**Kick-off: ring-rail column welding robots**

Steel fabricators weld horizontal butt joints in standing round columns by hand, in many passes. They want a portable set: two four-axis welding robots on one ring rail, each welding half the seam. We plan 50 sets a year.

**Work**
- Pipe columns 600 mm in diameter, 16 mm wall, already standing; single 35° bevel, 10 mm gap.
- Per robot: 200° of travel, 1,500 mm/min at the arc; 90 mm along the column and 80 mm radially, both at 30 mm/s; swing along the seam 30° each way at 30°/s. Torch slope set by hand, 5° to 35° below level.
- Payload 2 kg: torch and part of its cable.

**Fits**
- Our 350 A MAG torch, 28 mm body, electrically insulated from the robot.
- 12 mm control cable with a shell 18 circular plug; 24 V, 300 W for both robots.

**Site**
- Spatter and grinding dust, under a roof.
- Nothing fixed to the column within 200 mm of the seam (preheating mats).
- Rigid parts stay within 600 mm of the column's surface (scaffold).
- The ring must work 5 mm off centre.
- No piece carried to the column over 8 kg, torches and cables aside.
- Robots go on and off the rail without tools, and don't fall when released.

**Loads**
- 150 N by hand on any lever; 100 N downward on the control cable; 100 N downward on the torch neck.
- Emergency stop to ISO 13850 cuts the drives; the torch must not drop.

**Cost**
- 15,000 euro of parts per set, without controller, power sources and torches. Tooling: 5,000 euro in all.

We have machining, sheet metal, welding and assembly in house, and the usual suppliers of castings, forgings, extrusions, mouldings, printed parts, gears, coatings and electronics.

# The design

**What the column dictates**

The column already stands, so the ring must open. Preheating keeps it well above the seam, and the torch has to hang down from it. The worst load on the arm is the 100 N knock plus the 2 kg payload, about 120 N. I take it at the wire's tip with the arm fully in and the torch 20° below level, which is deeper than the column lets it go. The ring is level, so travel lifts nothing; gravity loads the lift axis and, with the torch sloping, the swing.

**A ring that opens and rolls the easy way**

A flat ring 80 mm wide would have to be rolled over its stiff edge or cut from 970 mm plate. I stand the section upright instead: a 6 mm web with an 18 mm bead on each edge and a rib inside. It is extruded in 6061, rolled to half rings, drilled and hard anodised. The extrusion die is the one special tool I spend money on.

Dowels and two 15.9 mm steel splice plates join the halves, with eight M6 screws in each plate. Eight M10 jack screws on four posts centre the ring. At 3 N m each presses with 3 / (0.2 × 0.010) = 1.5 kN. At a friction of 0.1 the eight hold 1.2 kN, against less than 300 N of weight. Their heads lie sunk in the knobs, which leaves 8 mm between knobs and carriage; behind the knobs 6 mm remain to the posts.

**Gripping the beads, and letting go**

Four hardened rollers with gothic grooves run on the beads, two above and two below. Bolted-on lower rollers would need a spanner, so they sit on a jaw that a lever draws up through an eccentric and disc springs, with 595 N.

The springs must keep both flanks of each groove in contact. If the robot's 6.7 kg all hung at the middle of its body, 127 mm outside the rail, the beads would see 66 × 127 / 62 = 135 N sideways. That is well below 595 N.

Opening the lever drops the jaw by 15.4 mm. The upper rollers still overlap the bead by 4.3 mm, and the robot leans on a laminate pad. Lifted by 9 mm, it draws off.

The springs' pull on the 9 mm crank is at most 5.4 N m, or 54 N at 100 mm up the lever. If the eccentric jams, 150 N at the end gives 16.4 N m and about 760 MPa in the lever's 6 mm spigot. The lever is therefore 42CrMo4, hardened and tempered.

**Travel without slip**

A driven roller carrying half the 595 N presses on its 45° flanks with 298 × √2 = 421 N, and would need a friction of 0.32 to push 135 N. Dust rules that out, so I use a module 1 rack on the rib behind the upper bead.

A 20 W motor with a 100:1 gearhead gives 1.5 N m. On a 10 mm pitch radius, at 90% efficiency, that is 135 N, or 62 N m about the column. Rolling drag at 1% of some 1,270 N on the rollers takes 13 N; the rest is for cables and acceleration.

On the gearhead's own shaft the pinion would overhang by 25 mm. Two equal gears cut that to 7 mm, and bring the torque to a shaft beside the upright motor, whose own two bearings take the pinion's load.

**Where the arm passes**

A vertical slide between ring and column would meet the jack posts every quarter turn. So the lift bar leaves the body outside the rail, and the radial arm runs through a saddle at its foot. At the top of the lift the arm passes 38 mm below the knobs. Fully out, it ends 505 mm from the column.

**Lift and in-out: one set of catalogue parts**

Both axes use size 12 profile rails and 8 × 2 ball screws, which keeps the parts list and the price down.

- **Lift.** It carries an estimated 4.5 kg, or 44 N. A 0.03 N m motor through a 2:1 belt gives 2π × 0.06 × 0.9 / 0.002 = 170 N; I rate it at 150 N. A trapezoidal screw at 35% efficiency would give only 66 N. The ball screw runs back under load, so the motor has a power-off brake: 0.1 N m against the 0.007 N m that the weight asks.
- **In-out.** A 0.025 N m servo drives its screw directly and gives 71 N, rated at 65 N. The arm is level and has no brake.

With 120 N at the tip, 390 mm from the lift guide, the moment is 47 N m. On blocks 35 mm apart that is 1.34 kN each, against 2.84 kN. The lift bar is 30 mm wide and 12 mm thick. The counterbores of its upper foot screws weaken it most; there it sees about 140 MPa, against 240 MPa yield for 6061-T6.

**Swing: backlash decides**

The wire ends 217 mm from the swing axis, so one degree of gear play would move it 3.8 mm. I pay for a size 8 strain-wave reducer here and nowhere else. It gives 0.025 × 100 × 0.7 = 1.75 N m.

With the payload at the tip, the torch at 35° and the swing at 30°, gravity asks 19.6 × 0.217 × sin 35° × sin 30° = 1.2 N m. Without current the reducer may run back under that, so this servo has a power-off brake too: 0.05 N m against 1.2 / 100 = 0.012 N m. The brake makes the motor 24 mm longer. Hung as for the plain motor, it would reach 21 mm above the top plate's underside at 5° slope, so the cheeks hang it 24 mm lower, about 2.5 mm clear, and hold the shield 14 mm further forward, and the ring sits 24 mm higher above the seam.

A crossed roller bearing takes the tilting load. Two 40 mm hand knobs in quadrant slots clamp the torch slope.

**Made parts at a hundred robots a year**

Casting dies would use up the tooling money, so the structure is milled from 6061. Covers are laser-cut and folded from 5052, with 2 mm bend radii. Shafts, pins and rollers are turned; rollers, their pins and the swing shaft are also ground. In the ball screws' thrust blocks the second set-up is indicated on the through bore, so that both bearing seats share an axis. Laminate bushes insulate the torch. Brass scrapers run ahead of the rollers and the arm's guide blocks, and a stainless plate shields the arm's inner end.

**Cables**

The control cable enters a socket on top of the body, loops over a cable arm and drops to the floor. One driver board in the body serves all four axes. The slide's trunk cable rolls between two clips inside the body, runs down beside the lift bar and lies in a level bow to the arm, with slack for the full stroke. The torch cable hangs free.

**Assembly and service**

1. Join the ring round the column and centre it.
2. Build lift, drive and board on the body frame, and bolt it to the carriage housing. Add the deck with travel motor and upper rollers, then the covers.
3. Hang the robot on the upper bead. Fit the jaw from below, then the arm, built on the bench, with four screws, then the torch, and last the control cable.

Three screws free the panel over the board and its plugs.

**Check against the brief**

- Travel, strokes, swing, slope and speeds: met as movements of the axes (200°, 90 and 80 mm, 30° each way, 5° to 35°), with no motor above 3,650 rpm. Reach is missed at the ends of the angles: the wire gets to the root of a 16 mm wall at slopes up to about 28°, or at 20° slope with up to about 20° of swing; with the ring 5 mm off centre, 26° and 18°. At 35° slope it ends 6 mm short of the column, and the ring must sit 18 mm higher than drawn to bring the wire to the middle of the gap, or 18 + 5 + 16 × tan 35° = 34 mm for the bevel's upper edge; at 5° slope the lift then ends 16 mm too high, so the ring's height must be set to suit the slope. The arm would have to reach 6 + 16 + 5 = 27 mm further in for slope and offset alone, and more with swing, on a longer guide and screw: does the buyer need the root at those angles? The robots share 20° at each end of the seam, so the controller must keep them apart.
- Payload 2 kg: met; lift 44 of 150 N, swing 1.2 of 1.75 N m, the others level.
- 300 W: met, with 120 W of motors. All axes at their current limits, with the brakes and full logic current, would draw 312 W, so each driver board caps its robot's total draw, brakes included, at 300 / 2 / 24 = 6.25 A, which costs a little peak force.
- Seam clearance: met; the lowest knob edge is 289 mm above the seam, against 200 mm.
- 600 mm envelope: met, 505 mm.
- 5 mm off centre: met on an exact 600 mm pipe, 6 mm; beyond that a knob meets its post. Missed on a pipe 1% under or over 600 mm, as standards allow: that takes 5 + 3 = 8 mm, and only 6 mm are free behind the knobs and 8 mm before them. The knobs must be thinner.
- 8 kg: met by estimate; robot 6.7 kg, half ring 6.2 kg.
- Tool-free mounting, and hanging on by the 4.3 mm overlap when released: to be tested on a column.
- 150 N on the lever: not shown. The spigot's 760 MPa is under the steel's 900 MPa yield, but leaves out the notch at its shoulder; work that out or thicken the spigot.
- 100 N on the cable: to be tested. It puts 9.4 N m on the cable arm's pivot, which only friction holds; if that slips, the arm sags. With the robot's weight it also brings the sideways load on the beads to about 570 N, close to the springs' 595 N. The pivot needs a locking pin, and the arm must be shorter or the springs stronger.
- 100 N on the torch neck: guides and bar hold. The slope clamp sees up to 16 N m, with the payload at the tip. Quadrant knobs of 20 mm, finger-tight, would hold an estimated 10 N m. They are therefore 40 mm across, on the same bearing face, which clears the torch holders and gives about 10 × 40 / 20 = 20 N m, to be measured. The knobs also have sockets for a key. At 35° slope and 30° swing the knock and the payload ask 4.9 N m of the swing's reducer. That is over the 2.4 N m it is rated for in steady running, but under the 9 N m or so that catalogues allow size 8 at 100:1 for a rare shock; its maker must confirm that limit. The servo peaks at 3.3 N m, so the torch may swing aside under such a knock; the buyer must say if it may.
- Emergency stop: the lift and the swing are held by their brakes; the standard is to be tested. A broken belt would still drop the lift, so its brake should move to the screw.
- Torch insulation: to be tested. The 28 mm torch, 12 mm cable and shell 18 plug fit as drawn.
- Spatter and dust: scrapers, shield and seals are to be tested.
- Cost: not costed, neither parts (15,000 euro) nor die (5,000 euro); quotes are needed. Shared screws and guides, a single strain-wave reducer type and one extrusion die serve it.

Other weak spots: jacked to 1.5 kN, the ring may be about 1 mm out of round, an estimate to be tested; the wire's touch sensing must take that up. A sudden sideways knock of 100 N at the tip means up to 21.7 N m for that reducer, with no clutch to spare it; above some 9 N m it needs one. The drive's own 3.3 N m peak also needs checking against the reducer's short-time limit. The body's seal is meant only for dust.

The model that follows has neither the longer reach nor the other changes asked for above. I won't release the design before the reducer's maker has confirmed its shock limit and the buyer has answered on the reach and on the torch swinging aside.

design.py (build123d, millimetres) builds the pieces and their assembly, and ends with product, the parts list, where each made piece names the folder of its shop programs. Its other words: bodies: what moves as one, the first standing still; joins: how the copies of a body hold; joints: a tree, each at 0 in the pose drawn; stops: copies that meet at the end of a range; loops: pins that close a linkage; couples: gears, screws, belts and cables; cables: drawn only; order: each copy with the way it comes from, and how far; show: about six seconds of the product at work; stands: false if it is held, hung or bolted down; mounted: what a wall, door or bench holds; along: threaded on before the wire is fixed; yearly: how many are made in a year; spec: the ratings, loads, sizes and flows of such a product; drives: what moves each axis; tools: tool points with their payload. Part 1 of 4:

FILE: design.py
"""Two four-axis welding robots on a ring rail round a steel column.

Frames: the ring's pieces are drawn about the column's axis. A robot's frame stands on the rail's centre line,
x away from the column, y along the rail, z up. The swing head's frame stands on its pivot, x along the torch.
"""
import math
from functools import cache
from typing import NamedTuple

from build123d import *


# ---------------------------------------------------------------- column and ring
COLUMN_R, COLUMN_H = 300, 1600
COLUMN_WALL = 16
RAIL_HEIGHT = 900  # middle of the rail above the floor
SEAM_Z, GROOVE_GAP, GROOVE_DEPTH, GROOVE_BEVEL = -377, 10, 7, 35
RAIL_R, WEB, BEAD_D, BEAD_Z = 476, 6, 18, 31
WEB_IN, WEB_OUT = RAIL_R - WEB / 2, RAIL_R + WEB / 2
RIB_R, RIB_Z, RIB_NECK_Z = 455, (17, 31), 24  # the rib holds the ring round against the jack bolts
LIP_R, LIP_H = 465, 2  # the rack lies on the rib, with its back against this lip
JOINT_ANGLE = -95.3
SPLICE_T, SPLICE_ARC, SPLICE_Z = 15.875, 16, (-20.4, 11.35)  # takes the joint's whole moment by itself
SPLICE_STEPS, SPLICE_ROWS = (15, 55), (6, -15)
RAIL_DOWEL_D, RAIL_DOWEL_L = 6, 24
MODULE, PRESSURE_ANGLE, BACKLASH = 1, 20, 0.08
RACK_TEETH, RACK_T, RACK_GAP = 912, 8, 0.3  # teeth of the whole ring; the gap between its halves takes up the scatter of their length
RACK_R = MODULE * RACK_TEETH / 2
RACK_SCREW_R, RACK_SCREW_ANGLES, RACK_DOWEL_ANGLE = 461, range(2, 180, 16), 86
RACK_SCREW_HOLE = 3.6  # ISO 273 coarse, for the scatter over half a ring
DOG_D, DOG_H, DOG_STEM, DOG_L, DOG_ANGLE, SENSOR_GAP = 6, 3, 4, 5, 90, 0.8  # steel buttons that the home sensors see
STAY_ANGLES, STAY_Z, STAY_T, STAY_FOOT, STAY_PITCH = (45, 135), -4, 20, 46, 30
POST_R, POST_W, POST_H = (374, 396), 26, 164
POST_POCKET_W, POST_POCKET_Z, POST_POCKET_DEPTH = 18, (14, 54), 18  # face the column
STAY_WINDOW_R, STAY_WINDOW_W = (415, 464), (14, 19)
JACK_Z, JACK_L, KNOB_D, KNOB_T = 65, 110, 46, 18
KNOB_SOCKET = 10
ROBOT_TEETH = (287, 692)  # where the right and the left robot stand, in rack teeth from the front joint
TRAVEL_RANGES = ((-123, 77), (-103, 97))  # half a ring and 10 degrees of overlap at each end

# ---------------------------------------------------------------- carriage
STEP_X, STEP_W, STEP_Z = (21, 60), 82, (-52, 87)
STEP_WALL, STEP_ROOF, STEP_FLOOR, STEP_RIB_X, STEP_RIBS, STEP_RIB_T = 3.5, 10, 13, 39, (34, -2), 11
PAD_X, PAD_W, PAD_TOP = BEAD_D / 2 + 1, 34, -22  # with its lever open the robot leans on this pad
BAR_X, BAR_T = (23, 38), 16
BAR_AT = (sum(BAR_X) / 2, (STEP_W + BAR_T) / 2)
PLATE_Z, PLATE_T, PLATE_W = 58, 16, STEP_W + 2 * BAR_T  # deck above the rail, jaw below it
DECK_TOP, DECK_X, DECK_WING_X, DECK_NOSE_W = PLATE_Z + PLATE_T, -48, -30, 52
FORK_GAP = 0.5  # between deck and step housing, for their coats
JAW_X, JAW_WAIST = -22, (10, 36)
ROLLER_D, ROLLER_W, ROLLER_ROOT, ROLLER_RIB = 33, 20, 11.5, 8
ROLLER_ARCH, ROLLER_REACH = 9.5, 21.2  # radius of the groove's flanks, and from the axle to the bead's centre
ROLLER_ANGLE = 4.6  # each axle points at the column's axis
ROLLER_Z = BEAD_Z + ROLLER_REACH + 0.02
ROLLER_POCKET = (11, 17.5, 11.5)  # half width, half length and depth
SHIM_T = 1  # picked at assembly, in steps of 0.1, to set the pinion's depth in the rack
LUG_X, LUG_W, LUG_DROP, LUG_PITCH, LUG_DOWEL_PITCH = (ROLLER_W / 2 + SHIM_T, 20), 34, 8, 26, 15
AXLE_D, AXLE_HEAD, AXLE_HEAD_T = 8, 11, 1.5
GUIDE_PIN_D, GUIDE_PIN_L, GUIDE_PIN_AT = 8, 100, (31, 24)
LOW_BUSH, HIGH_BUSH = (12, 12), (10, 10)  # outside and length; the upper one goes in through the lower one's seat
SCRAPER_X, SCRAPER_W, SCRAPER_Z, SCRAPER_HEAD, SCRAPER_SCREW_X, SCRAPER_PITCH = -3.5, 16, (37, 73.5), (-18, 12.5), -14.5, 8
PINION_TEETH, PINION_Z, PINION_RELIEF = 20, (32, 41), 0.15  # backed off, so that the rolled rail's errors don't jam it
PINION_X = RACK_R - MODULE * PINION_TEETH / 2 - PINION_RELIEF - RAIL_R
HOOK_LIFT = BEAD_Z + BEAD_D / 2 + 1 - PINION_Z[0]  # lifted so far with its lever open, the robot draws straight off the rail
GEAR_TEETH, GEAR_W, GEAR_HUB, GEAR_L, GEAR_BORE, GEAR_SET_Z = 28, 6, 18, 13, 8, 9.8
MOTOR_X = PINION_X + MODULE * GEAR_TEETH
SLEEVE_D, SLEEVE_SPIGOT, SLEEVE_TOP = 24, 21, 88
CASE_X, CASE_W, CASE_Z, CASE_FLOOR = (DECK_X, 16), 37, 43, 1.3  # under the deck
HOOD_X, HOOD_W, HOOD_BLOCK_TOP = (-46, 15), 45, 87
GEARMOTOR_D, GEARMOTOR_PILOT, GEARMOTOR_PCD, GEARMOTOR_SHAFT, WELL_FLOOR = 26, 12, 20, 16, 3.5  # it stands in a well of the deck
GEARHEAD_L, TRAVEL_MOTOR_L, GEARMOTOR_L = 36, 79, 88  # ends of gearhead, motor and encoder, from the face
HOOD_TOP, HOOD_TOP_X, HOOD_FOOT = 152, -22, (-48, 89)
HOOD_SCREW_X, HOOD_SCREW_Z, HOOD_TIES = (-27, -6, 2), 81, [(-18.5, 143), (-18.5, 128)]
BOX_X, BOX_Y, BOX_Z, BOX_WALL, BOX_CABLE = 45, (-21, 12), 112, 3, (28, -8)
CLAMP_Y, CLAMP_Z, CLAMP_X, CLAMP_W, CLAMP_TOP = 24, 98, (37.5, 47.5), 33, 108.5
CAM_D, CAM_THROW, CAM_PIN, CAM_PAST, CAM_END = 13, 9, 6, 8, 57  # 8 degrees past dead centre when shut
CAM_WEB_T, CAM_WEB_R, CAM_LOBE_R = 3.2, 8, 4.2
LEVER_D, LEVER_L, LEVER_LEAN, LEVER_SPIGOT = 7.94, 116, 30, 6
LEVER_SWING = 144.3  # until the lever lies on the step housing
LEVER_X = CLAMP_X[1] + LEVER_D / 2 + 0.1
ROD_AT, ROD_Z = (29.5, 0), (-88, 87)  # midway between the rollers, so that both are pressed alike
YOKE_T, YOKE_Y, YOKE_Z, YOKE_SHOULDER, YOKE_HEEL, YOKE_PLAY = 9, (-5.5, 37.35), (76, 116), (13, 103), (28, 62), 0.15
ROD_NUT_GAP = 0.4  # when shut, so that the springs bear on the rollers and not on this nut
SPRINGS, SPRING_T, SPRING_RISE = 6, 0.7, 0.8  # each disc is pressed down from 1.0: 595 N
SPRING_H = SPRINGS * SPRING_RISE

# ---------------------------------------------------------------- body and lift
SHEET, BEND_R, PANEL_T = 1.52, 2, 2.28
BODY_X, BODY_W, BODY_Z, BODY_CORNER = (60, 194), 88, (-54.5, 107.5), 10  # inside width and heights
FRAME_W, FRAME_LEG, FRAME_POST, FRAME_ARM_Z, FRAME_FOOT_Z = 28, 10, (156, 165), 96, -23
FRAME_LEDGE, FRAME_NOTCH = (141, -15.5), (133, 150, 4)  # the leads from the boss are laid into the notch
LIFT_RANGE, SLIDE_RANGE, SWING_RANGE, WORK_RANGE = (-68, 22), (-40, 40), (-30, 30), (-15, 15)
SCREW_D, SCREW_LEAD, SCREW_L, SCREW_END, SCREW_JOURNAL, SCREW_TAIL = 8, 2, 115, 28, 16, 4  # both ball screws
NUT_D, NUT_L, NUT_FLANGE, NUT_FLAT, NUT_T, NUT_PCD = 14, 16, 27, 18, 4, 21
THRUST_T = 11.5  # a pair of 686 bearings and the rib between them
TAIL_GAP, TAIL_FLOAT = 6, 0.3  # from the thread's end to the tail bearing, in which the screw floats
LIFT_X, LIFT_NUT_Z, BUFFER_AT = 116, 54, (133, -9)
LIFT_SENSOR_AT, LIFT_HOME = (10, 52), 21  # beside the guide; on from 3 below this lift right up to the buffer
BELT_PITCH, BELT_W, BELT_TEETH, PULLEY_TEETH, BELT_C, PULLEY_Z = 2, 6, 55, (16, 32), 30.58, -39  # GT2
LIFT_MOTOR_X, LIFT_MOTOR_Z = LIFT_X - BELT_C, -30.5
LIFT_MOTOR_D, LIFT_MOTOR_PCD, LIFT_MOTOR_PILOT, LIFT_MOTOR_SHAFT = 26, 19, 11, 20
LIFT_CAN_L, LIFT_BRAKE_L, LIFT_MOTOR_L = 54, 80, 92  # ends of motor, brake and encoder, from the face
GUIDE_W, GUIDE_H, GUIDE_PITCH, GUIDE_STACK = 12, 8, 25, 13  # miniature profile rail 12
BLOCK_W, BLOCK_L, BLOCK_HOLES = 27, 34.7, (15, 20)
LIFT_BLOCKS_Z, LIFT_GUIDE_L, LIFT_GUIDE_Z = (-36.7, -1.7), 160, 3
LIFT_BAR_X, LIFT_BAR_W, LIFT_BAR_Z = (177, 189), 30, (-137, 83)
BRACKET_X, BRACKET_T, BRACKET_ARM_T, BRACKET_ARM_H = (105, 136), 11.5, 8, 18
COVER_POSTS, COVER_POST_L = [(77, 102), (160.5, 102), (160.5, -36.7)], 30
BOARD_AT, BOARD_SIZE, BOARD_HOLES, BOARD_T, BOARD_POST_L = (112.75, 47), (104, 80), (95.5, 66), 1.6, 6
PLUGS_X, TOP_PLUGS, PLUG_Y = {"J1": 143, "J2": 117, "J3": 77, "J4": 92.5, "J5": 151, "J6": 108, "J7": 130.5}, ("J1", "J2"), 25  # on the board
FLOOR_POSTS_X, SEAL_T = (65, 138), 1.5
TRUNK_D, CLIP_W, CLIP_T, CLIP_HOLE, CLIP_REACH, CLIP_END = 6, 10, 1.2, 4.4, 11, 16  # P-clip 6
DUCT_X, DUCT_W, DUCT_Z, DUCT_SPINE_Z, DUCT_POST_L, DUCT_POSTS_Z = (165.5, 176.5), 11, (-81.5, 18), 38, 16, (24, 46)  # duct and clip clear the cover with the lift on its lower stop
DUCT_Y = LIFT_BAR_W / 2 + DUCT_POST_L
TRUNK_AT = (171.5, DUCT_Y + SHEET + CLIP_T + TRUNK_D / 2)  # of the leg that moves with the lift
LEAD_CLIP_BORE, LEAD_CLIP_D, LEAD_CLIP_W, LEAD_CLIP_STEM = 4.2, 6.2, 5, 3
BOSS_X, BOSS_SIZE, BOSS_RIB, BOSS_TOP, BOSS_FLOOR, BOSS_CABLE_Z = 142, (36, 40), (6, 46), 150, 6, 125
BOSS_Z = BODY_Z[1] + SHEET
WIRE_SLOT = (BOSS_X - 5, BOSS_X + 5, -10, 17)  # lets the board's plugs through boss and cover
SOCKET_FLANGE, SOCKET_PITCH, SOCKET_T, SOCKET_D, PLUG_D, PLUG_TOP = 35, 27, 3, 26, 36, 250  # MIL-DTL-5015 shell 18
LINK_T, LINK_H, LINK_SCREWS_X, ARM_PIVOT, ARM_ANGLE = 3.04, 18, (138, 153), (175, 137), 40
ARM_T, ARM_L, ARM_H, GRIP_X, GRIP_W, GRIP_CAP, CONTROL_CABLE = 1.9, 85, 11, (65, 122), 44, 10, 12

# ---------------------------------------------------------------- slide
SLIDE_Z, SLIDE_T, SLIDE_X, SLIDE_W = -155, 6, (-50, 289), 48  # top plate; the guide lies on SLIDE_Z
SLIDE_UNDER = SLIDE_Z - SLIDE_T
SLIDE_GUIDE_L, SLIDE_GUIDE_X, SLIDE_BLOCKS_X = 220, 144, (94, 146)
SADDLE_X, SADDLE_W, SADDLE_TOP, SADDLE_SKIRT, SADDLE_LUG = 75, 60, -137, (5, -163), (164, -113)
SIDE_PLATE_T, SIDE_PLATE_Z, SIDE_KNOBS_X, SIDE_SCREWS_X, SIDE_SCREW_Z = 3.04, (-164, -139), (109, 166), (80, 133), -147
SADDLE_MOUTH_X, GUIDE_SCRAPER_Y, GUIDE_SCRAPER_Z, GUIDE_CAP_T = 96, 27, -140.5, 1.2
SLIDE_AXIS_Z, SLIDE_SHOULDER_X, NUT_ARM_X, TONGUE_Z = -179, 181, (118, 128), (-167.5, -162)
BEARER_W, BEARER_WAIST, BEARER_FOOT, TAIL_T, BEARER_SIDE = 30, -188, 14, 11, 11
BUFFER_BOSS_D, BUFFER_BOSS_H = 7, 3.5  # brings the tail buffer to the nut arm before the cheeks get there
SERVO_D, SERVO_PCD, SERVO_PILOT, SERVO_SHAFT, SERVO_SHAFT_L = 22, 18, 13, 3, 11
SERVO_CAN_L, SERVO_L, SERVO_ENCODER_D = 47, 55, 16  # ends of motor and encoder, from the face
SWING_BRAKE_L = 24  # between the swing's motor and its encoder; the cheeks make room for it
SLIDE_MOTOR_X, COUPLING_D, COUPLING_X = 222, 12, (202, 217)
MOTOR_ROOF_X, MOTOR_ROOF_T, MOTOR_COLLAR, TROUGH_SIDE_X = (208, 252), 6.7, 6, (212, 248)
TROUGH_X, TROUGH_W, TROUGH_Z, TROUGH_SLOT = (53, 280), 35.6, -197, (71, 175, -169)
CHEEK_T, CHEEK_REAR, CHEEK_KNEE, CHEEK_NOSE_Z = 6, (76, -165), (42, -220), -224
PIVOT, PIVOT_D = (-1, -223), 8
QUADRANT_R, QUADRANT_RIM, QUADRANT_ENDS = 36, 8.5, 12  # the lower knob clamps the work angle on this radius
SHIELD_T, SHIELD_W, SHIELD_Z = 1.21, 64, (-264, -148)
SLIDE_CABLE = (22, -11)
CONNECTOR = (146, 176, -12, 42, -82)
BOW_Y, BOW_Z = -74, -106  # of the trunk's slack; it passes under the jaw at the top of the lift
JUNCTION_X, JUNCTION_W, JUNCTION_T, LEAD_PLUG_D, LEAD_PLUG_L = (16, 42), 34, 11, 7, 5

# ---------------------------------------------------------------- swing head and torch
TORCH_ANGLE, TORCH_Z, TORCH_TIP, TORCH_D, TORCH_REAR, TORCH_CABLE = 20, -85, -217, 28, 80, 16
HEAD_W, HEAD_TOP, HEAD_SPLIT, HEAD_FOOT_W, HEAD_FOOT_Z = SLIDE_W - 2 * CHEEK_T, 10, -29, 44, -45
SWING_MOTOR_Z, SPLINE_Z, CUP_Z, FLANGE_T, SPIGOT_H = -20, -31, -46, 2, 1.5
STRAIN_WAVE_CUP_OD = 30  # circular spline outer diameter, h7
STRAIN_WAVE_CUP_W = 4  # circular spline width
STRAIN_WAVE_CUP_PCD = 25.5  # its bolt circle
STRAIN_WAVE_CUP_N = 6  # its screws, class 12.9
STRAIN_WAVE_CUP_HOLE = 2.2  # its screw holes
STRAIN_WAVE_CUP_L = 22.1  # length over all
STRAIN_WAVE_CUP_PD = 20.32  # pitch diameter of the teeth
STRAIN_WAVE_CUP_BOSS = 12.5  # output boss diameter
STRAIN_WAVE_CUP_BORE = 5  # output boss bore, H7
STRAIN_WAVE_CUP_BPCD = 9  # output bolt circle
STRAIN_WAVE_CUP_BN = 6  # output screws
STRAIN_WAVE_CUP_BHOLE = 2.2  # output screw holes
STRAIN_WAVE_CUP_P = 3.1  # how far the input hub stands above the circular spline
STRAIN_WAVE_CUP_HUB = 8.3  # input hub diameter
STRAIN_WAVE_CUP_SHAFT = 3  # motor shaft bore, H7
STRAIN_WAVE_CUP_SET = 2  # set screws in the hub, two at 90 degrees
SPLINE_D, SPLINE_W, CUP_ROOM, CUP_BOSS = STRAIN_WAVE_CUP_OD, STRAIN_WAVE_CUP_W, 21.6, 7 * 0.012 * STRAIN_WAVE_CUP_PD
CROSSED_ROLLER_BEARING_D = 20  # bore
CROSSED_ROLLER_BEARING_OD = 36  # outer diameter
CROSSED_ROLLER_BEARING_B = 8  # width
CROSSED_ROLLER_BEARING_PITCH = 27.7  # rollers' circle
CROSSED_ROLLER_BEARING_ROLLER = 3.0  # roller diameter, about
FLANGE_D, OUTER_SHOULDER, BEARING_CAP_T, HUB_PCD = 23.5, 30.5, 2.66, 14  # the first two bear on the bearing's rings
HEAD_BEARING_Z = CUP_Z - FLANGE_T - CROSSED_ROLLER_BEARING_B
HEAD_BOTTOM = HEAD_BEARING_Z + 0.15  # so that the cap presses the split ring shut, even on the narrowest bearing
SWING_STOP, SWING_PIN_D = 33, 4  # a pin meets the housing's foot at this angle
SWING_SENSOR_R, SENSOR_LUG_W, FLAG_R, FLAG_ARC = 29, 10, (24, 35), 42
CRANK_X, CRANK_W, CRANK_Z = 43, 26, (-69, -61)
HOLDER_L, HOLDER_W, HOLDER_TOP, HOLDER_CAP, HOLDER_GAP, BUSH_D = 26, 48, -57, 21, 0.5, 32

# ---------------------------------------------------------------- standard parts
PITCH = {2: 0.4, 3: 0.5, 4: 0.7, 5: 0.8, 6: 1, 10: 1.5}
CLEARANCE = {2: 2.4, 3: 3.4, 4: 4.5, 5: 5.5, 6: 6.6}
CAP, BUTTON, SUNK, SET = "ISO4762", "ISO7380", "ISO10642", "ISO4026"
SCREW_NAMES = {CAP: "Cap screw", BUTTON: "Button screw", SUNK: "Countersunk screw", SET: "Set screw"}
CAP_HEADS = {2: (3.8, 1.5), 3: (5.5, 2.5), 4: (7, 3), 5: (8.5, 4), 6: (10, 5)}  # head, key
BUTTON_HEADS = {3: (5.7, 1.65, 2), 4: (7.6, 2.2, 2.5), 5: (9.5, 2.75, 3), 6: (10.5, 3.3, 4)}  # head, height, key
BEARINGS = {"686": (6, 13, 5, 8.2), "688": (8, 16, 5, 10.6), "698": (8, 19, 6, 11.5)}  # bore, outside, width, inner ring
BEARING_W, WASHER_D, WASHER_T = 5, 10, 1  # of the 686 and 688; washer M5
BEARING_SEATS = {size: outside - 0.01 for size, (_, outside, _, _) in BEARINGS.items()}  # N7: the outer rings are pressed in
SENSOR_D, SENSOR_L, SENSOR_NUT_T, BUFFER_D, BUFFER_H, BUFFER_STEM, GROMMET_HOLE, GROMMET_WALL, LEAD_BUSH_HOLE = 5, 25, 2.7, 5, 8, 3, 9, 3, 5.5
LEAD_IN = 0.3
TIGHT, EASY = -0.02, 0.03  # reamed holes of dowels: pressed in, and sliding
SLIP = 0.02  # off a shaft that is pushed through its bearings

UP, DOWN, OUT, IN, FORE, AFT = (0, 0, 1), (0, 0, -1), (1, 0, 0), (-1, 0, 0), (0, 1, 0), (0, -1, 0)
HANGING, STANDING = (Align.CENTER, Align.CENTER, Align.MAX), (Align.CENTER, Align.CENTER, Align.MIN)
CUT = Mode.SUBTRACT
SIDES = (1, -1)
HERE = [Location()]


def at(x, y, z, way=UP):
    """A place whose z axis points along way."""
    return Location(Plane((x, y, z), x_dir=(0, 1, 0) if way[0] else (1, 0, 0), z_dir=way))


def circle_of(d, count, z, way=UP, start=0, centre=(0, 0)):
    return [Pos(*centre) * at(*polar(d / 2, start + 360 * k / count), z, way) for k in range(count)]


def within(frames, places):
    return [frame * place for frame in frames for place in places]


class Screws(NamedTuple):
    """A set of like screws. Each place lies under a head and points to it; grip is the thickness that is clamped."""
    kind: str
    m: int
    length: float
    grip: float
    places: list

    def within(self, frames):
        return self._replace(places=within(frames, self.places))


# ---------------------------------------------------------------- frames
HALVES = [Pos(0, 0, RAIL_HEIGHT) * Rot(0, 0, JOINT_ANGLE + turn) for turn in (0, 180)]
ROBOTS = [HALVES[0] * Rot(0, 0, 360 * teeth / RACK_TEETH) * Pos(RAIL_R, 0, 0) for teeth in ROBOT_TEETH]
STAYS = [Rot(0, 0, angle) for angle in STAY_ANGLES]
JACKS = [at(COLUMN_R + JACK_L, 0, side * JACK_Z, OUT) for side in SIDES]
TOP_ROLLERS = [Pos(-RAIL_R, 0, 0) * Rot(0, 0, end * ROLLER_ANGLE) * Pos(RAIL_R, 0, ROLLER_Z) for end in SIDES]
JAW_ROLLERS = within([Rot(180, 0, 0)], TOP_ROLLERS)
TOP_SCRAPERS = [Pos(SCRAPER_X, end * (PLATE_W + SHEET) / 2, 0) for end in SIDES]
JAW_SCRAPERS = within([Rot(180, 0, 0)], TOP_SCRAPERS)
BARS = [Pos(BAR_AT[0], end * BAR_AT[1], 0) * Rot(0, 0, 90 - 90 * end) for end in SIDES]
CAM = at(CLAMP_X[0], CLAMP_Y, CLAMP_Z, OUT)
LEVER_IN_CAM = Pos(0, 0, LEVER_X - CLAMP_X[0]) * Rot(0, 0, LEVER_LEAN) * at(0, 0, 0, FORE)
CAM_PIN_AT = polar(CAM_THROW, 90 + CAM_PAST)
JAW_DROP = CAM_PIN_AT[1] - polar(CAM_THROW, 90 + CAM_PAST - LEVER_SWING)[1]  # the lower rollers then clear their bead with the robot lifted by HOOK_LIFT
SHAFT_GEAR = at(PINION_X, 0, PLATE_Z, DOWN)
MOTOR_GEAR = Pos(MOTOR_X, 0, PLATE_Z) * Rot(0, 0, 180 / GEAR_TEETH) * at(0, 0, 0, DOWN)
GEARMOTOR = Pos(MOTOR_X, 0, PLATE_Z + WELL_FLOOR)
LIFT_SCREW = Pos(LIFT_X, 0, FRAME_FOOT_Z)
LIFT_NUT = Pos(LIFT_X, 0, LIFT_NUT_Z) * Rot(0, 0, 90)
LIFT_MOTOR = Pos(LIFT_MOTOR_X, 0, LIFT_MOTOR_Z)
LIFT_GUIDE = Location(Plane((FRAME_POST[1] + GUIDE_STACK, 0, 0), x_dir=UP, z_dir=IN))
LIFT_BLOCKS = [LIFT_GUIDE * Pos(z, 0, 0) for z in LIFT_BLOCKS_Z]
SLIDE_BLOCKS = [Pos(x, 0, SLIDE_Z) for x in SLIDE_BLOCKS_X]
GUIDE_SCRAPERS = [Pos(SADDLE_X, 0, 0) * Rot(0, 0, 180), Pos(LIFT_BAR_X[0], 0, 0)]
MOVING_CLIP = at(TRUNK_AT[0], DUCT_Y + SHEET, DUCT_POSTS_Z[0], FORE)
FIXED_CLIP = at(STEP_X[1], TRUNK_AT[1], STEP_RIBS[1], OUT) * Rot(0, 0, 180)
LEAD_CLIPS = [at(BODY_X[0] + FRAME_LEG, 11, 23, OUT), at(FRAME_POST[0], 4, 26, IN)]  # for the lift's leads
JUNCTION_PLUGS = {"slide motor": at(JUNCTION_X[1] - 6, -10, SLIDE_UNDER - JUNCTION_T, DOWN), "slide sensor": at(JUNCTION_X[1] - 6, 10, SLIDE_UNDER - JUNCTION_T, DOWN),
                  "swing motor": at(JUNCTION_X[0], -13, SLIDE_UNDER - JUNCTION_T / 2, IN), "swing sensor": at(JUNCTION_X[0] + 6, 10, SLIDE_UNDER - JUNCTION_T, DOWN)}
SLIDE_SCREW = at(SLIDE_SHOULDER_X, 0, SLIDE_AXIS_Z, IN)
SLIDE_NUT = at(NUT_ARM_X[1], 0, SLIDE_AXIS_Z, IN)
SLIDE_MOTOR = at(SLIDE_MOTOR_X, 0, SLIDE_AXIS_Z, OUT)
TAIL_X = SLIDE_SHOULDER_X - SCREW_L
BOARD = Location(Plane((BOARD_AT[0], FRAME_W / 2 + BOARD_POST_L, BOARD_AT[1]), x_dir=IN, z_dir=FORE))
BOARD_CORNERS = [Pos(a * BOARD_HOLES[0] / 2, b * BOARD_HOLES[1] / 2) for a in SIDES for b in SIDES]
CABLE_ARM = Pos(ARM_PIVOT[0], 0, ARM_PIVOT[1]) * Rot(0, -ARM_ANGLE, 0)
HEAD = Pos(PIVOT[0], 0, PIVOT[1]) * Rot(0, -TORCH_ANGLE, 0)
HOLDERS = [Rot(0, 0, turn) * Pos(CRANK_X, 0, TORCH_Z) for turn in (0, 180)]
TORCH = at(0, 0, TORCH_Z, OUT)

# ---------------------------------------------------------------- screws, pins and sensors, with the holes that they need
SPLICE_OWN, SPLICE_OTHER = [Screws(BUTTON, 6, 20, WEB, [Rot(0, 0, side * math.degrees(s / WEB_OUT)) * at(WEB_OUT, 0, z, OUT) for s in SPLICE_STEPS for z in SPLICE_ROWS]) for side in SIDES]
STAY_SCREWS = Screws(SUNK, 6, 20, WEB, [Rot(0, 0, side * math.degrees(STAY_PITCH / 2 / WEB_OUT)) * at(WEB_OUT, 0, STAY_Z, OUT) for side in SIDES])
POST_SCREWS = Screws(CAP, 6, 30, POST_R[1] - POST_R[0], [at(POST_R[0], side * 6.5, STAY_Z, IN) for side in SIDES])
RACK_SCREWS = Screws(CAP, 3, 20, RIB_Z[1] - RIB_Z[0], [at(*polar(RACK_SCREW_R, angle), RIB_Z[0], DOWN) for angle in RACK_SCREW_ANGLES])
RACK_DOWEL = at(*polar(RACK_SCREW_R, RACK_DOWEL_ANGLE), RIB_Z[0], DOWN)  # the lip centres the rack and this pin clocks it, so that both ends are free to find their screws
TRAVEL_DOG = at(*polar(RACK_SCREW_R, DOG_ANGLE), RIB_Z[1] + RACK_T)  # one on each half, so each robot meets one in its range
RAIL_DOWELS = [at(RAIL_R, 0, side * BEAD_Z, AFT) for side in SIDES]

BAR_SCREWS = Screws(CAP, 5, 16, 9, [at(0, 9 - BAR_T / 2, z, FORE) for z in STEP_RIBS])
DECK_SCREWS = Screws(CAP, 6, 20, 9.5, [at(0, 0, PLATE_Z + 9.5)])
LUG_SCREWS = Screws(CAP, 4, 25, PLATE_T, [at(sum(LUG_X) / 2, side * LUG_PITCH / 2, DECK_TOP - ROLLER_Z) for side in SIDES])
LUG_DOWELS = [at(sum(LUG_X) / 2, side * LUG_DOWEL_PITCH / 2, PLATE_Z - ROLLER_Z) for side in SIDES]
AXLE_SCREW = Screws(BUTTON, 5, 12, WASHER_T + 0.3, [at(0, 0, -ROLLER_W / 2 - WASHER_T, DOWN)])
PINION_SCREW = AXLE_SCREW._replace(places=[at(0, 0, SLEEVE_TOP + WASHER_T)])
PAD_SCREWS = Screws(SUNK, 4, 20, STEP_X[0] - PAD_X, [at(PAD_X, side * 10, STEP_Z[0] + STEP_FLOOR / 2, IN) for side in SIDES])
SCRAPER_HOLES = [(SCRAPER_SCREW_X, PLATE_Z + PLATE_T / 2 + side * SCRAPER_PITCH / 2) for side in SIDES]
SCRAPER_SCREWS = Screws(BUTTON, 3, 6, SHEET, [at(SCRAPER_X + x, end * (PLATE_W / 2 + SHEET), z, (0, end, 0)) for end in SIDES for x, z in SCRAPER_HOLES])
JAW_SCRAPER_SCREWS = SCRAPER_SCREWS.within([Rot(180, 0, 0)])
CASE_SCREWS = Screws(SUNK, 3, 20, PLATE_Z - CASE_Z, [at(x + side * 4, side * (CASE_W / 2 - 4), CASE_Z, DOWN) for x, side in zip(CASE_X, SIDES)])
HOOD_BLOCK_SCREWS = Screws(CAP, 4, 20, HOOD_BLOCK_TOP - DECK_TOP, [at(x, y, HOOD_BLOCK_TOP) for x, y in ((-36, 17.5), (-36, -17.5), (-16.5, 17.5))])
GEARMOTOR_SCREWS = Screws(SUNK, 3, 8, WELL_FLOOR, circle_of(GEARMOTOR_PCD, 4, -WELL_FLOOR, DOWN, 45))
GEAR_SET = Screws(SET, 4, 5, 0, [at(GEAR_BORE / 2 - 0.5 + 5, 0, GEAR_SET_Z, OUT)])
HOOD_SCREWS = Screws(BUTTON, 3, 6, SHEET, [at(x, side * (HOOD_W / 2 + SHEET), HOOD_SCREW_Z, (0, side, 0)) for side in SIDES for x in HOOD_SCREW_X])
TIE_SCREWS = Screws(BUTTON, 3, 6, SHEET, [at(x, side * (HOOD_W / 2 + SHEET), z, (0, side, 0)) for side in SIDES for x, z in HOOD_TIES])
BOX_SCREWS = Screws(SUNK, 4, 12, STEP_X[0] - HOOD_X[1], [at(STEP_X[0], side * 16, HOOD_SCREW_Z, OUT) for side in SIDES])
CLAMP_SCREWS = Screws(CAP, 4, 25, 17, [at(sum(CLAMP_X) / 2, CLAMP_Y + side * 10.25, STEP_Z[1] + 17) for side in SIDES])
BODY_SCREWS = Screws(CAP, 5, 40, 31.5, [at(STEP_X[1] - 31.5, side * 9.5, z, IN) for z in STEP_RIBS for side in SIDES])
DECK_DOWELS = [at(STEP_X[0], side * 10, PLATE_Z + 4, IN) for side in SIDES]
BODY_DOWELS = [at(STEP_X[1], 0, z, OUT) for z in STEP_RIBS]
GUIDE_PINS = [Pos(GUIDE_PIN_AT[0], end * GUIDE_PIN_AT[1], -DECK_TOP) for end in SIDES]
LOW_BUSHES, HIGH_BUSHES = [within(GUIDE_PINS, [at(0, 0, DECK_TOP + z, DOWN)]) for z in (STEP_Z[0], STEP_RIBS[1] - STEP_RIB_T / 2)]
TRAVEL_SENSOR = Pos(-RAIL_R, 0, 0) * at(*polar(RACK_SCREW_R, -2.3), TRAVEL_DOG.position.Z + DOG_H + SENSOR_GAP)  # looks down on the dog
LEAD_BUSH = at(TRAVEL_SENSOR.position.X, TRAVEL_SENSOR.position.Y, HOOD_BLOCK_TOP)

GUIDE_SCREW_GRIP, GUIDE_COUNTERBORE = 3.5, 6
LIFT_GUIDE_SCREWS = Screws(CAP, 3, 8, GUIDE_SCREW_GRIP, [at(LIFT_GUIDE_Z + k * GUIDE_PITCH, 0, GUIDE_SCREW_GRIP) for k in range(-3, 4)]).within([LIFT_GUIDE])
SLIDE_GUIDE_SCREWS = Screws(CAP, 3, 8, GUIDE_SCREW_GRIP, [at(SLIDE_GUIDE_X + k * GUIDE_PITCH, 0, SLIDE_Z + GUIDE_SCREW_GRIP) for k in range(-4, 5)])
BLOCK_TAPS = [at(a * BLOCK_HOLES[0] / 2, b * BLOCK_HOLES[1] / 2, GUIDE_STACK) for a in SIDES for b in SIDES]
LIFT_BLOCK_SCREWS = Screws(CAP, 3, 12, 9, within(BLOCK_TAPS, [Pos(0, 0, 9)])).within(LIFT_BLOCKS)
SLIDE_BLOCK_SCREWS = Screws(SUNK, 3, 8, 5, within(BLOCK_TAPS, [Pos(0, 0, 5)])).within(SLIDE_BLOCKS)
NUT_SCREWS = Screws(CAP, 3, 12, NUT_T, [at(*polar(NUT_PCD / 2, angle), -NUT_T, DOWN) for angle in (30, 150, 210, 330)])
BRACKET_SCREWS = Screws(CAP, 5, 16, BRACKET_ARM_T, [at(sum(LIFT_BAR_X) / 2 + 0.5, -LIFT_BAR_W / 2 - BRACKET_ARM_T, z, AFT) for z in (LIFT_NUT_Z + 5, LIFT_BAR_Z[1] - 5)])
DRIVE_PLATE_SCREWS = Screws(CAP, 4, 16, THRUST_T - 3, [at(x, side * 8.5, FRAME_FOOT_Z - THRUST_T + 3, DOWN) for x in (FLOOR_POSTS_X[0], 146.5) for side in SIDES])
LIFT_MOTOR_SCREWS = Screws(CAP, 3, 8, 4, circle_of(LIFT_MOTOR_PCD, 2, -4, DOWN, 90))
COVER_POST_AT = [at(x, side * FRAME_W / 2, z, (0, side, 0)) for side in SIDES for x, z in COVER_POSTS]
COVER_SCREWS = Screws(SUNK, 3, 6, PANEL_T, within(COVER_POST_AT, [Pos(0, 0, COVER_POST_L + PANEL_T)]))
BOARD_POST_AT = within([BOARD * Pos(0, 0, -BOARD_POST_L)], BOARD_CORNERS)
BOARD_SCREWS = Screws(CAP, 3, 5, BOARD_T, within([BOARD * Pos(0, 0, BOARD_T)], BOARD_CORNERS))
FLOOR_POST_AT = [at(x, 0, FRAME_FOOT_Z - THRUST_T, DOWN) for x in FLOOR_POSTS_X]
FLOOR_POST_L = FRAME_FOOT_Z - THRUST_T - BODY_Z[0]
FLOOR_SCREWS = Screws(BUTTON, 3, 6, SHEET, [at(x, y, BODY_Z[0] - SHEET, DOWN) for x, y in ((sum(FRAME_POST) / 2, 4.5), (sum(FRAME_POST) / 2, -4.5), (FLOOR_POSTS_X[0], 0))])
FLOOR_KNOB = at(FLOOR_POSTS_X[1], 0, BODY_Z[0] - SHEET, DOWN)
DUCT_POST_AT = [at(TRUNK_AT[0] + CLIP_REACH, LIFT_BAR_W / 2, z, FORE) for z in DUCT_POSTS_Z]
CLIP_GRIP = 2 * CLIP_T + 0.2
DUCT_SCREW = Screws(BUTTON, 3, 6, SHEET, [DUCT_POST_AT[1] * Pos(0, 0, DUCT_POST_L + SHEET)])
MOVING_CLIP_SCREW, FIXED_CLIP_SCREW = [Screws(BUTTON, 3, 8, CLIP_GRIP + under, [clip * Pos(CLIP_REACH, 0, CLIP_GRIP)]) for clip, under in ((MOVING_CLIP, SHEET), (FIXED_CLIP, 0))]
BOSS_SCREWS = Screws(CAP, 5, 16, BOSS_FLOOR + SHEET, [at(BOSS_X + side * 10.5, 0, BOSS_Z + BOSS_FLOOR) for side in SIDES])
SOCKET_SCREWS = Screws(CAP, 3, 8, SOCKET_T, [at(BOSS_X + a * SOCKET_PITCH / 2, b * SOCKET_PITCH / 2, BOSS_TOP + SOCKET_T) for a in SIDES for b in SIDES])
LINK_SCREWS = Screws(BUTTON, 4, 8, LINK_T, [at(x, side * (BOSS_SIZE[1] / 2 + LINK_T), ARM_PIVOT[1], (0, side, 0)) for side in SIDES for x in LINK_SCREWS_X])
ARM_SCREWS = Screws(BUTTON, 6, 20, LINK_T + ARM_T, [at(0, side * (BOSS_SIZE[1] / 2 + LINK_T), 0, (0, side, 0)) for side in SIDES])
GRIP_SCREWS = Screws(BUTTON, 4, 8, ARM_T, [at(GRIP_X[0] + 9, side * 8, ARM_H) for side in SIDES])
GRIP_CAP_SCREWS = Screws(CAP, 4, 20, GRIP_CAP + 1, [at(GRIP_X[1] + 1 + GRIP_CAP, side * 14, 0, OUT) for side in SIDES])
LIFT_DOG = at(LIFT_BAR_X[0] + DOG_H / 2, LIFT_SENSOR_AT[0], LIFT_SENSOR_AT[1] - LIFT_HOME, IN)  # half sunk, to pass under the guide blocks
LIFT_SENSOR = at(LIFT_DOG.position.X - DOG_H - SENSOR_GAP, *LIFT_SENSOR_AT, IN)
LIFT_BUFFERS = [at(*BUFFER_AT, FRAME_FOOT_Z), at(*BUFFER_AT, FRAME_ARM_Z, DOWN)]

FOOT_SCREWS = Screws(CAP, 4, 16, 7.5, [at(LIFT_BAR_X[0] + 7.5, side * 9.5, z, OUT) for z in (-119, -131) for side in SIDES])
SIDE_KNOBS = Screws(BUTTON, 6, 12, SIDE_PLATE_T, [at(x, SADDLE_W / 2 + SIDE_PLATE_T, SIDE_SCREW_Z, FORE) for x in SIDE_KNOBS_X])
SIDE_SCREWS = Screws(BUTTON, 3, 8, SIDE_PLATE_T, [at(x, SADDLE_W / 2 + SIDE_PLATE_T, SIDE_SCREW_Z, FORE) for x in SIDE_SCREWS_X])
GUIDE_SCRAPER_SCREWS = Screws(BUTTON, 3, 6, SHEET, [at(SHEET, side * GUIDE_SCRAPER_Y, GUIDE_SCRAPER_Z, OUT) for side in SIDES])
NUT_ARM_SCREW = Screws(SUNK, 4, 12, SADDLE_SKIRT[0], [at(sum(NUT_ARM_X) / 2, SADDLE_W / 2, SIDE_SCREW_Z, FORE)])
CONNECTOR_SCREW = Screws(CAP, 4, 16, 8, [at(170.5, 0, SADDLE_LUG[1] + 8)])
JUNCTION_SCREWS = Screws(CAP, 3, 16, JUNCTION_T, [at(x, 0, SLIDE_UNDER - JUNCTION_T, DOWN) for x in (JUNCTION_X[0] + 5, JUNCTION_X[1] - 5)])
TAIL_SCREWS = Screws(SUNK, 3, 12, SLIDE_T + 1, [at(TAIL_X - TAIL_T / 2, side * BEARER_SIDE, SLIDE_Z + 1) for side in SIDES])
THRUST_SCREWS = TAIL_SCREWS._replace(places=[at(SLIDE_SHOULDER_X + THRUST_T / 2, side * BEARER_SIDE, SLIDE_Z + 1) for side in SIDES])
BEARER_SCREWS = TAIL_SCREWS._replace(places=[at(SLIDE_MOTOR_X + 1.5, side * BEARER_SIDE, SLIDE_Z + 1) for side in SIDES])
TROUGH_SIDE_SCREWS = Screws(BUTTON, 3, 6, SHEET, [at(x, side * TROUGH_W / 2, SLIDE_UNDER - MOTOR_ROOF_T / 2, (0, side, 0)) for side in SIDES for x in TROUGH_SIDE_X])
SERVO_SCREWS = Screws(CAP, 2, 6, 3, circle_of(SERVO_PCD, 2, -3, DOWN, 45))
TROUGH_SCREWS = Screws(BUTTON, 3, 6, SHEET, [at(x, 0, TROUGH_Z, DOWN) for x in (TAIL_X - TAIL_T / 2, SLIDE_SHOULDER_X + THRUST_T / 2)])
CHEEK_SCREWS = Screws(CAP, 3, 12, SLIDE_T + 1, [at(x, 0, SLIDE_Z + 1) for x in (-10, 6, 44)])
CHEEKS = [Pos(0, side * (HEAD_W + CHEEK_T) / 2, 0) for side in SIDES]
SHIELD_SCREWS = Screws(BUTTON, 3, 6, SHIELD_T, [at(SLIDE_X[0] - SHIELD_T, 0, z, IN) for z in (-170, -210)])
SLIDE_SENSOR = at(48, 10, SLIDE_Z + 2, DOWN)  # passes under the front guide block as the torch backs away from the column
SLIDE_BUFFERS = [at(TAIL_X + BUFFER_BOSS_H, -BEARER_SIDE, SLIDE_AXIS_Z, OUT), at(SLIDE_SHOULDER_X, -BEARER_SIDE, SLIDE_AXIS_Z, IN)]

HEAD_SCREWS = Screws(CAP, 3, 30, 24, [at(a * 13.5, b * 13.5, HEAD_SPLIT + 24) for a in SIDES for b in SIDES])
SPLINE_SCREWS = Screws(CAP, 2, 8, SPLINE_W, circle_of(STRAIN_WAVE_CUP_PCD, STRAIN_WAVE_CUP_N, SPLINE_Z + SPLINE_W))
CUP_SCREWS = Screws(CAP, 2, 5, CUP_BOSS, circle_of(STRAIN_WAVE_CUP_BPCD, STRAIN_WAVE_CUP_BN, CUP_Z + CUP_BOSS))
WAVE_SET_Z = SPLINE_Z + SPLINE_W + STRAIN_WAVE_CUP_P / 2
WAVE_SET = Screws(SET, 2, 3, 0, [at(SERVO_SHAFT / 2 - 0.3 + 3, 0, WAVE_SET_Z, OUT), at(0, -SERVO_SHAFT / 2 - 3, WAVE_SET_Z, AFT)])
KEY_PLUGS = Screws(SET, 3, 3, 0, [at(HEAD_W / 2, 0, WAVE_SET_Z, OUT), at(0, -HEAD_W / 2, WAVE_SET_Z, AFT)])
BEARING_CAP_SCREWS = Screws(SUNK, 3, 8, BEARING_CAP_T, [at(a * 17, b * 17, HEAD_BEARING_Z - BEARING_CAP_T, DOWN) for a in SIDES for b in SIDES])
SHAFT_END = HEAD_BEARING_Z + 0.2  # so that the torch bar's hub clamps the inner ring
CRANK_SCREWS = Screws(CAP, 3, 16, SHAFT_END - CRANK_Z[0] - 3.5, [at(*polar(HUB_PCD / 2, angle), CRANK_Z[0] + 3.5, DOWN) for angle in (30, 150, 210, 330)])
CRANK_DOWELS = [at(0, side * HUB_PCD / 2, HEAD_BEARING_Z) for side in SIDES]
FLAG_SCREW = Screws(BUTTON, 3, 6, SHEET, [at(CRANK_X - 4.5, 0, CRANK_Z[1] + SHEET)])
HOLDER_SCREWS = Screws(CAP, 4, 30, HOLDER_L - 4.5, [at(HOLDER_L - 4.5, side * 8.5, sum(CRANK_Z) / 2 - TORCH_Z, OUT) for side in SIDES])
CAP_SCREWS = Screws(CAP, 4, 16, 8 + HOLDER_GAP, [at(HOLDER_L / 2, side * 20, -8, DOWN) for side in SIDES])
PIVOT_KNOBS, ANGLE_KNOBS = [[at(0, side * SLIDE_W / 2, z, (0, side, 0)) for side in SIDES] for z in (0, -QUADRANT_R)]
SWING_PIN = at(-(HEAD_FOOT_W + SWING_PIN_D) / 2 / math.cos(math.radians(SWING_STOP)), 0, CRANK_Z[1])
SWING_SENSOR = at(SWING_SENSOR_R, 0, CRANK_Z[1] + SHEET + SENSOR_GAP)  # behind the housing, out of the arc's sight; sees the flag's square edge


# ---------------------------------------------------------------- features
def block(x0, x1, y0, y1, z0, z1, mode=Mode.ADD):
    with Locations((x0, y0, z0)):
        Box(x1 - x0, y1 - y0, z1 - z0, align=Align.MIN, mode=mode)


def outline(corners):
    """A sketch through corners (a, b), or (a, b, radius) where they are rounded."""
    with BuildSketch(mode=Mode.PRIVATE) as sketch:
        with BuildLine():
            Polyline([c[:2] for c in corners], close=True)
        make_face()
        for a, b, r in (c for c in corners if len(c) > 2):
            fillet(sketch.vertices().sort_by_distance((a, b, 0))[0], r)
    return sketch.sketch


def oblong(a0, a1, b0, b1, r):
    return outline([(a0, b0, r), (a1, b0, r), (a1, b1, r), (a0, b1, r)])


def mirrored(corners):
    """The corners of one side, and their mirror image in the first axis."""
    return corners + [(a, -b, *r) for a, b, *r in corners[::-1]]


def along_z(sketch, z0, z1, mode=Mode.ADD):
    extrude(Plane.XY.offset(z0) * sketch, z1 - z0, dir=UP, mode=mode)


def along_y(sketch, y0, y1, mode=Mode.ADD):
    """The sketch lies in x and z."""
    extrude(Plane.XZ.offset(-y0) * sketch, y1 - y0, dir=FORE, mode=mode)


def along_x(sketch, x0, x1, mode=Mode.ADD):
    """The sketch lies in y and z."""
    extrude(Plane.YZ.offset(x0) * sketch, x1 - x0, dir=OUT, mode=mode)


def turned(corners, mode=Mode.ADD):
    """Revolves corners (radius, z) about z."""
    revolve(Plane.XZ * outline(corners), Axis.Z, mode=mode)


def pegs(places, d, start, end, mode=Mode.ADD):
    """Cylinders from start to end below each place."""
    with Locations(*within(places, [Pos(0, 0, -start)])):
        Cylinder(d / 2, end - start, align=HANGING, mode=mode)


def holes(places, d, start, end):
    pegs(places, d, start, end, CUT)


def countersinks(places, d, depth):
    with Locations(*places):
        Cone(d / 2 - depth, d / 2, depth, align=HANGING, mode=CUT)


def seats(places, d, depth):
    """Bores that fit, with a lead-in."""
    holes(places, d, 0, depth)
    countersinks(places, d + 2 * LEAD_IN, LEAD_IN)


def through(screws, sunk=0):
    """Clearance holes, with counterbores as deep as sunk."""
    holes(screws.places, CLEARANCE[screws.m], -1, screws.grip + 0.3)
    if screws.kind == SUNK:
        countersinks(screws.places, 2.24 * screws.m, 1.12 * screws.m - CLEARANCE[screws.m] / 2)
    if sunk:
        holes(screws.places, CAP_HEADS[screws.m][0] + 1, -sunk, 0)


def threads(places, m, start, end):
    """Blind tapped holes: the drill goes two pitches past the thread."""
    holes(places, m, start, end)
    holes(places, m - PITCH[m], end, end + 2 * PITCH[m])


def tapped(screws, right_through=0):
    if right_through:
        holes(screws.places, screws.m, screws.grip - 0.3, screws.grip + right_through + 0.3)
    else:
        holes(screws.places, screws.m, screws.grip - 0.3, screws.grip)
        threads(screws.places, screws.m, screws.grip, screws.length + 2 * PITCH[screws.m])


def socket(z, key, depth):
    along_z(hexagon(key), z - depth, z, CUT)


def hexagon(across):
    return outline([polar(across / math.sqrt(3), 60 * k) for k in range(6)])

def arc_slot(r, start, end, width):
    with BuildSketch(mode=Mode.PRIVATE) as sketch:
        with BuildLine(mode=Mode.PRIVATE) as middle:
            CenterArc((0, 0), r, start, end - start)
        SlotArc(middle.edge(), width)
    return sketch.sketch


def gear_outline(teeth):
    """Involute teeth, the first one along x."""
    pitch_r = MODULE * teeth / 2
    base_r, root_r, tip_r = pitch_r * math.cos(math.radians(PRESSURE_ANGLE)), pitch_r - 1.25 * MODULE, pitch_r + MODULE

    def involute(r):
        angle = math.acos(min(base_r / r, 1))
        return math.degrees(math.tan(angle) - angle)

    def half(r):
        return math.degrees((math.pi * MODULE - 2 * BACKLASH) / 4 / pitch_r) + involute(pitch_r) - involute(r)

    with BuildSketch(mode=Mode.PRIVATE) as sketch:
        with BuildLine():
            for k in range(teeth):
                middle = 360 * k / teeth
                for side in SIDES:
                    Line(*[polar(r, middle + side * half(r)) for r in (root_r, base_r)])
                    ThreePointArc(*[polar(r, middle + side * half(r)) for r in (base_r, pitch_r, tip_r)])
                ThreePointArc(*[polar(tip_r, middle + side * half(tip_r)) for side in (-1, 0, 1)])
                ThreePointArc(*[polar(root_r, middle + a) for a in (half(root_r), 180 / teeth, 360 / teeth - half(root_r))])
        make_face()
    return sketch.sketch


def channel(half, top, bottom, t):
    """Section of a folded channel, its web at top: outside sizes, in y and z."""
    way = math.copysign(1, top - bottom)
    return outline([(half, bottom), (half, top, BEND_R + t), (-half, top, BEND_R + t), (-half, bottom),
                    (t - half, bottom), (t - half, top - way * t, BEND_R), (half - t, top - way * t, BEND_R), (half - t, bottom)])


# ================================================================ ring
@cache
def rail_section():
    low, high = RIB_Z
    with BuildSketch(mode=Mode.PRIVATE) as section:
        with Locations((RAIL_R, 0)):
            Rectangle(WEB, 2 * BEAD_Z)
        with Locations(*[(RAIL_R, side * BEAD_Z) for side in SIDES]):
            Circle(BEAD_D / 2)
        add(outline([(RIB_R, low, 1), (LIP_R, low, 1), (LIP_R, RIB_NECK_Z, 1), (RAIL_R, RIB_NECK_Z), (RAIL_R, high + LIP_H), (LIP_R, high + LIP_H, 0.5), (LIP_R, high), (RIB_R, high, 1)]))
    return section.sketch


def make_rail_half():
    with BuildPart() as rail:
        revolve(Plane.XZ * rail_section(), Axis.Z, 180)
        through(SPLICE_OWN)
        through(SPLICE_OTHER.within([Rot(0, 0, 180)]))
        through(STAY_SCREWS.within(STAYS))
        holes(RACK_SCREWS.places, RACK_SCREW_HOLE, 0, RACK_SCREWS.grip)
        holes([RACK_DOWEL], 4 + TIGHT, 0, RACK_SCREWS.grip)
        holes(RAIL_DOWELS, RAIL_DOWEL_D + TIGHT, 0, RAIL_DOWEL_L / 2 + 1)
        holes(within([Pos(-2 * RAIL_R, 0, 0)], RAIL_DOWELS), RAIL_DOWEL_D + EASY, 0, RAIL_DOWEL_L / 2 + 1)
    return rail.part


def rack_teeth(count):
    """Corners of the inner teeth, from the middle of a gap; on so large a ring the involute is straight."""
    corners = []
    for k in range(count):
        for r, side in ((RACK_R + 1.25 * MODULE, -1), (RACK_R - MODULE, -1), (RACK_R - MODULE, 1), (RACK_R + 1.25 * MODULE, 1)):
            half = (math.pi * MODULE - 2 * BACKLASH) / 4 + (r - RACK_R) * math.tan(math.radians(PRESSURE_ANGLE))
            corners.append(polar(r, 360 * (k + 0.5) / RACK_TEETH + side * math.degrees(half / r)))
    return corners


def make_rack():
    root, start = RACK_R + 1.25 * MODULE, math.degrees(RACK_GAP / 2 / RACK_R)
    end = 180 - start
    with BuildPart() as rack:
        with BuildSketch(Plane.XY.offset(RIB_Z[1])):
            with BuildLine():
                Polyline(polar(LIP_R, start), polar(root, start), *rack_teeth(RACK_TEETH // 2), polar(root, end), polar(LIP_R, end))
                ThreePointArc(*[polar(LIP_R, a) for a in (end, 90, start)])
            make_face()
        extrude(amount=RACK_T)
        tapped(RACK_SCREWS, RACK_T)
        holes([RACK_DOWEL], 4 + EASY, RACK_SCREWS.grip, RACK_SCREWS.grip + RACK_T)
        holes([TRAVEL_DOG], DOG_STEM + TIGHT, 0, RACK_T)
    return rack.part


def make_splice_plate():
    with BuildPart() as plate:
        with BuildSketch(Plane.XZ.rotated((0, 0, -SPLICE_ARC / 2))):
            with Locations((WEB_IN - SPLICE_T, SPLICE_Z[0])):
                Rectangle(SPLICE_T, SPLICE_Z[1] - SPLICE_Z[0], align=Align.MIN)
        revolve(axis=Axis.Z, revolution_arc=SPLICE_ARC)
        tapped(SPLICE_OWN, SPLICE_T)
        tapped(SPLICE_OTHER, SPLICE_T)
    return plate.part


def make_stay():
    z0, z1 = STAY_Z - STAY_T / 2, STAY_Z + STAY_T / 2
    with BuildPart() as stay:
        along_z(outline(mirrored([(POST_R[1], POST_W / 2), (POST_R[1] + 18, POST_W / 2, 10), (WEB_IN - 22, STAY_FOOT / 2, 10), (WEB_OUT, STAY_FOOT / 2)])), z0, z1)
        Cylinder(WEB_IN, POST_H, mode=Mode.INTERSECT)
        along_z(outline(mirrored([(r, w / 2, 6) for r, w in zip(STAY_WINDOW_R, STAY_WINDOW_W)])), z0, z1, CUT)
        tapped(STAY_SCREWS)
        tapped(POST_SCREWS)
    return stay.part


def make_jack_post():
    with BuildPart() as post:
        along_x(oblong(-POST_W / 2, POST_W / 2, -POST_H / 2, POST_H / 2, 2), *POST_R)
        for side in SIDES:
            along_x(oblong(-POST_POCKET_W / 2, POST_POCKET_W / 2, *sorted(side * z for z in POST_POCKET_Z), 6), POST_R[0], POST_R[0] + POST_POCKET_DEPTH, CUT)
        holes(JACKS, 10, 0, JACK_L)
        through(POST_SCREWS)
    return post.part


# ================================================================ carriage
def yoke_section(play=0):
    return oblong(ROD_AT[0] - YOKE_T / 2 - play, ROD_AT[0] + YOKE_T / 2 + play, YOKE_Y[0] - play, YOKE_Y[1] + play, 2.5)


def make_step_housing():
    (x0, x1), (z0, z1), half = STEP_X, STEP_Z, STEP_W / 2
    inner, roof, rib = half - STEP_WALL, z1 - STEP_ROOF, STEP_RIB_T / 2
    with BuildPart() as step:
        along_x(oblong(-half, half, z0, z1, 3), x0, x1)
        along_x(oblong(-inner, inner, z0 + STEP_WALL, roof, 6), STEP_RIB_X, x1, CUT)
        # feet of the body frame; the lower one runs on to the wall, and also carries the trunk's clip
        for z in STEP_RIBS:
            along_x(oblong(-FRAME_W / 2, FRAME_W / 2, z - rib, z + rib, 2), STEP_RIB_X, x1)
        block(STEP_RIB_X, x1, 0, half, STEP_RIBS[1] - 2 * STEP_RIB_T, STEP_RIBS[1] + 2 * STEP_RIB_T)
        for low, high in ((z0 + STEP_FLOOR, STEP_RIBS[1] - rib), (STEP_RIBS[1] + rib, STEP_RIBS[0] - rib), (STEP_RIBS[0] + rib, roof)):
            along_x(oblong(-inner, inner, low, high, 6), x0 + STEP_WALL, x1, CUT)
        through(BODY_SCREWS, 8)
        tapped(BAR_SCREWS.within(BARS))
        tapped(CLAMP_SCREWS, STEP_ROOF + 4)
        tapped(PAD_SCREWS)
        tapped(FIXED_CLIP_SCREW)
        holes(BODY_DOWELS, 4 + TIGHT, 0, 7)
        holes(DECK_DOWELS, 4 + EASY, 0, STEP_WALL)
        # seats of the jaw's four bushes, each with a shoulder
        seats(LOW_BUSHES, *LOW_BUSH)
        holes(LOW_BUSHES, LOW_BUSH[0] - 1, 0, STEP_FLOOR)
        holes(HIGH_BUSHES, HIGH_BUSH[0], 0, HIGH_BUSH[1])
        holes(HIGH_BUSHES, HIGH_BUSH[0] - 1, 0, STEP_RIB_T)
        # guide of the yoke, and way of the draw rod
        along_z(yoke_section(YOKE_PLAY), roof - 6, z1, CUT)
        holes([at(*ROD_AT, z1)], CLEARANCE[6], 0, z1 - z0)
    return step.part


def make_rest_pad():
    with BuildPart() as pad:
        along_x(oblong(-PAD_W / 2, PAD_W / 2, STEP_Z[0], PAD_TOP, 2), PAD_X, STEP_X[0])
        through(PAD_SCREWS)
    return pad.part


def make_side_bar():
    with BuildPart() as bar:
        block(BAR_X[0] - BAR_AT[0], BAR_X[1] - BAR_AT[0], -BAR_T / 2, BAR_T / 2, 1 - PLATE_Z, PLATE_Z)
        through(BAR_SCREWS, BAR_T - BAR_SCREWS.grip)
        tapped(DECK_SCREWS)
    return bar.part


def roller_seats(frames, z0, z1):
    """Pockets of two rollers, open to the plate's ends, and the holes of their lugs."""
    half, reach, _ = ROLLER_POCKET
    for end in SIDES:
        along_z(Pos(0, 0, -ROLLER_Z) * TOP_ROLLERS[end < 0] * oblong(-half, half, *sorted((-end * reach, end * 2 * reach)), 4), z0, z1, CUT)
    through(LUG_SCREWS.within(frames))
    holes(within(frames, within(LUG_DOWELS, [Rot(180, 0, 0)])), 3 + EASY, 0, 7)
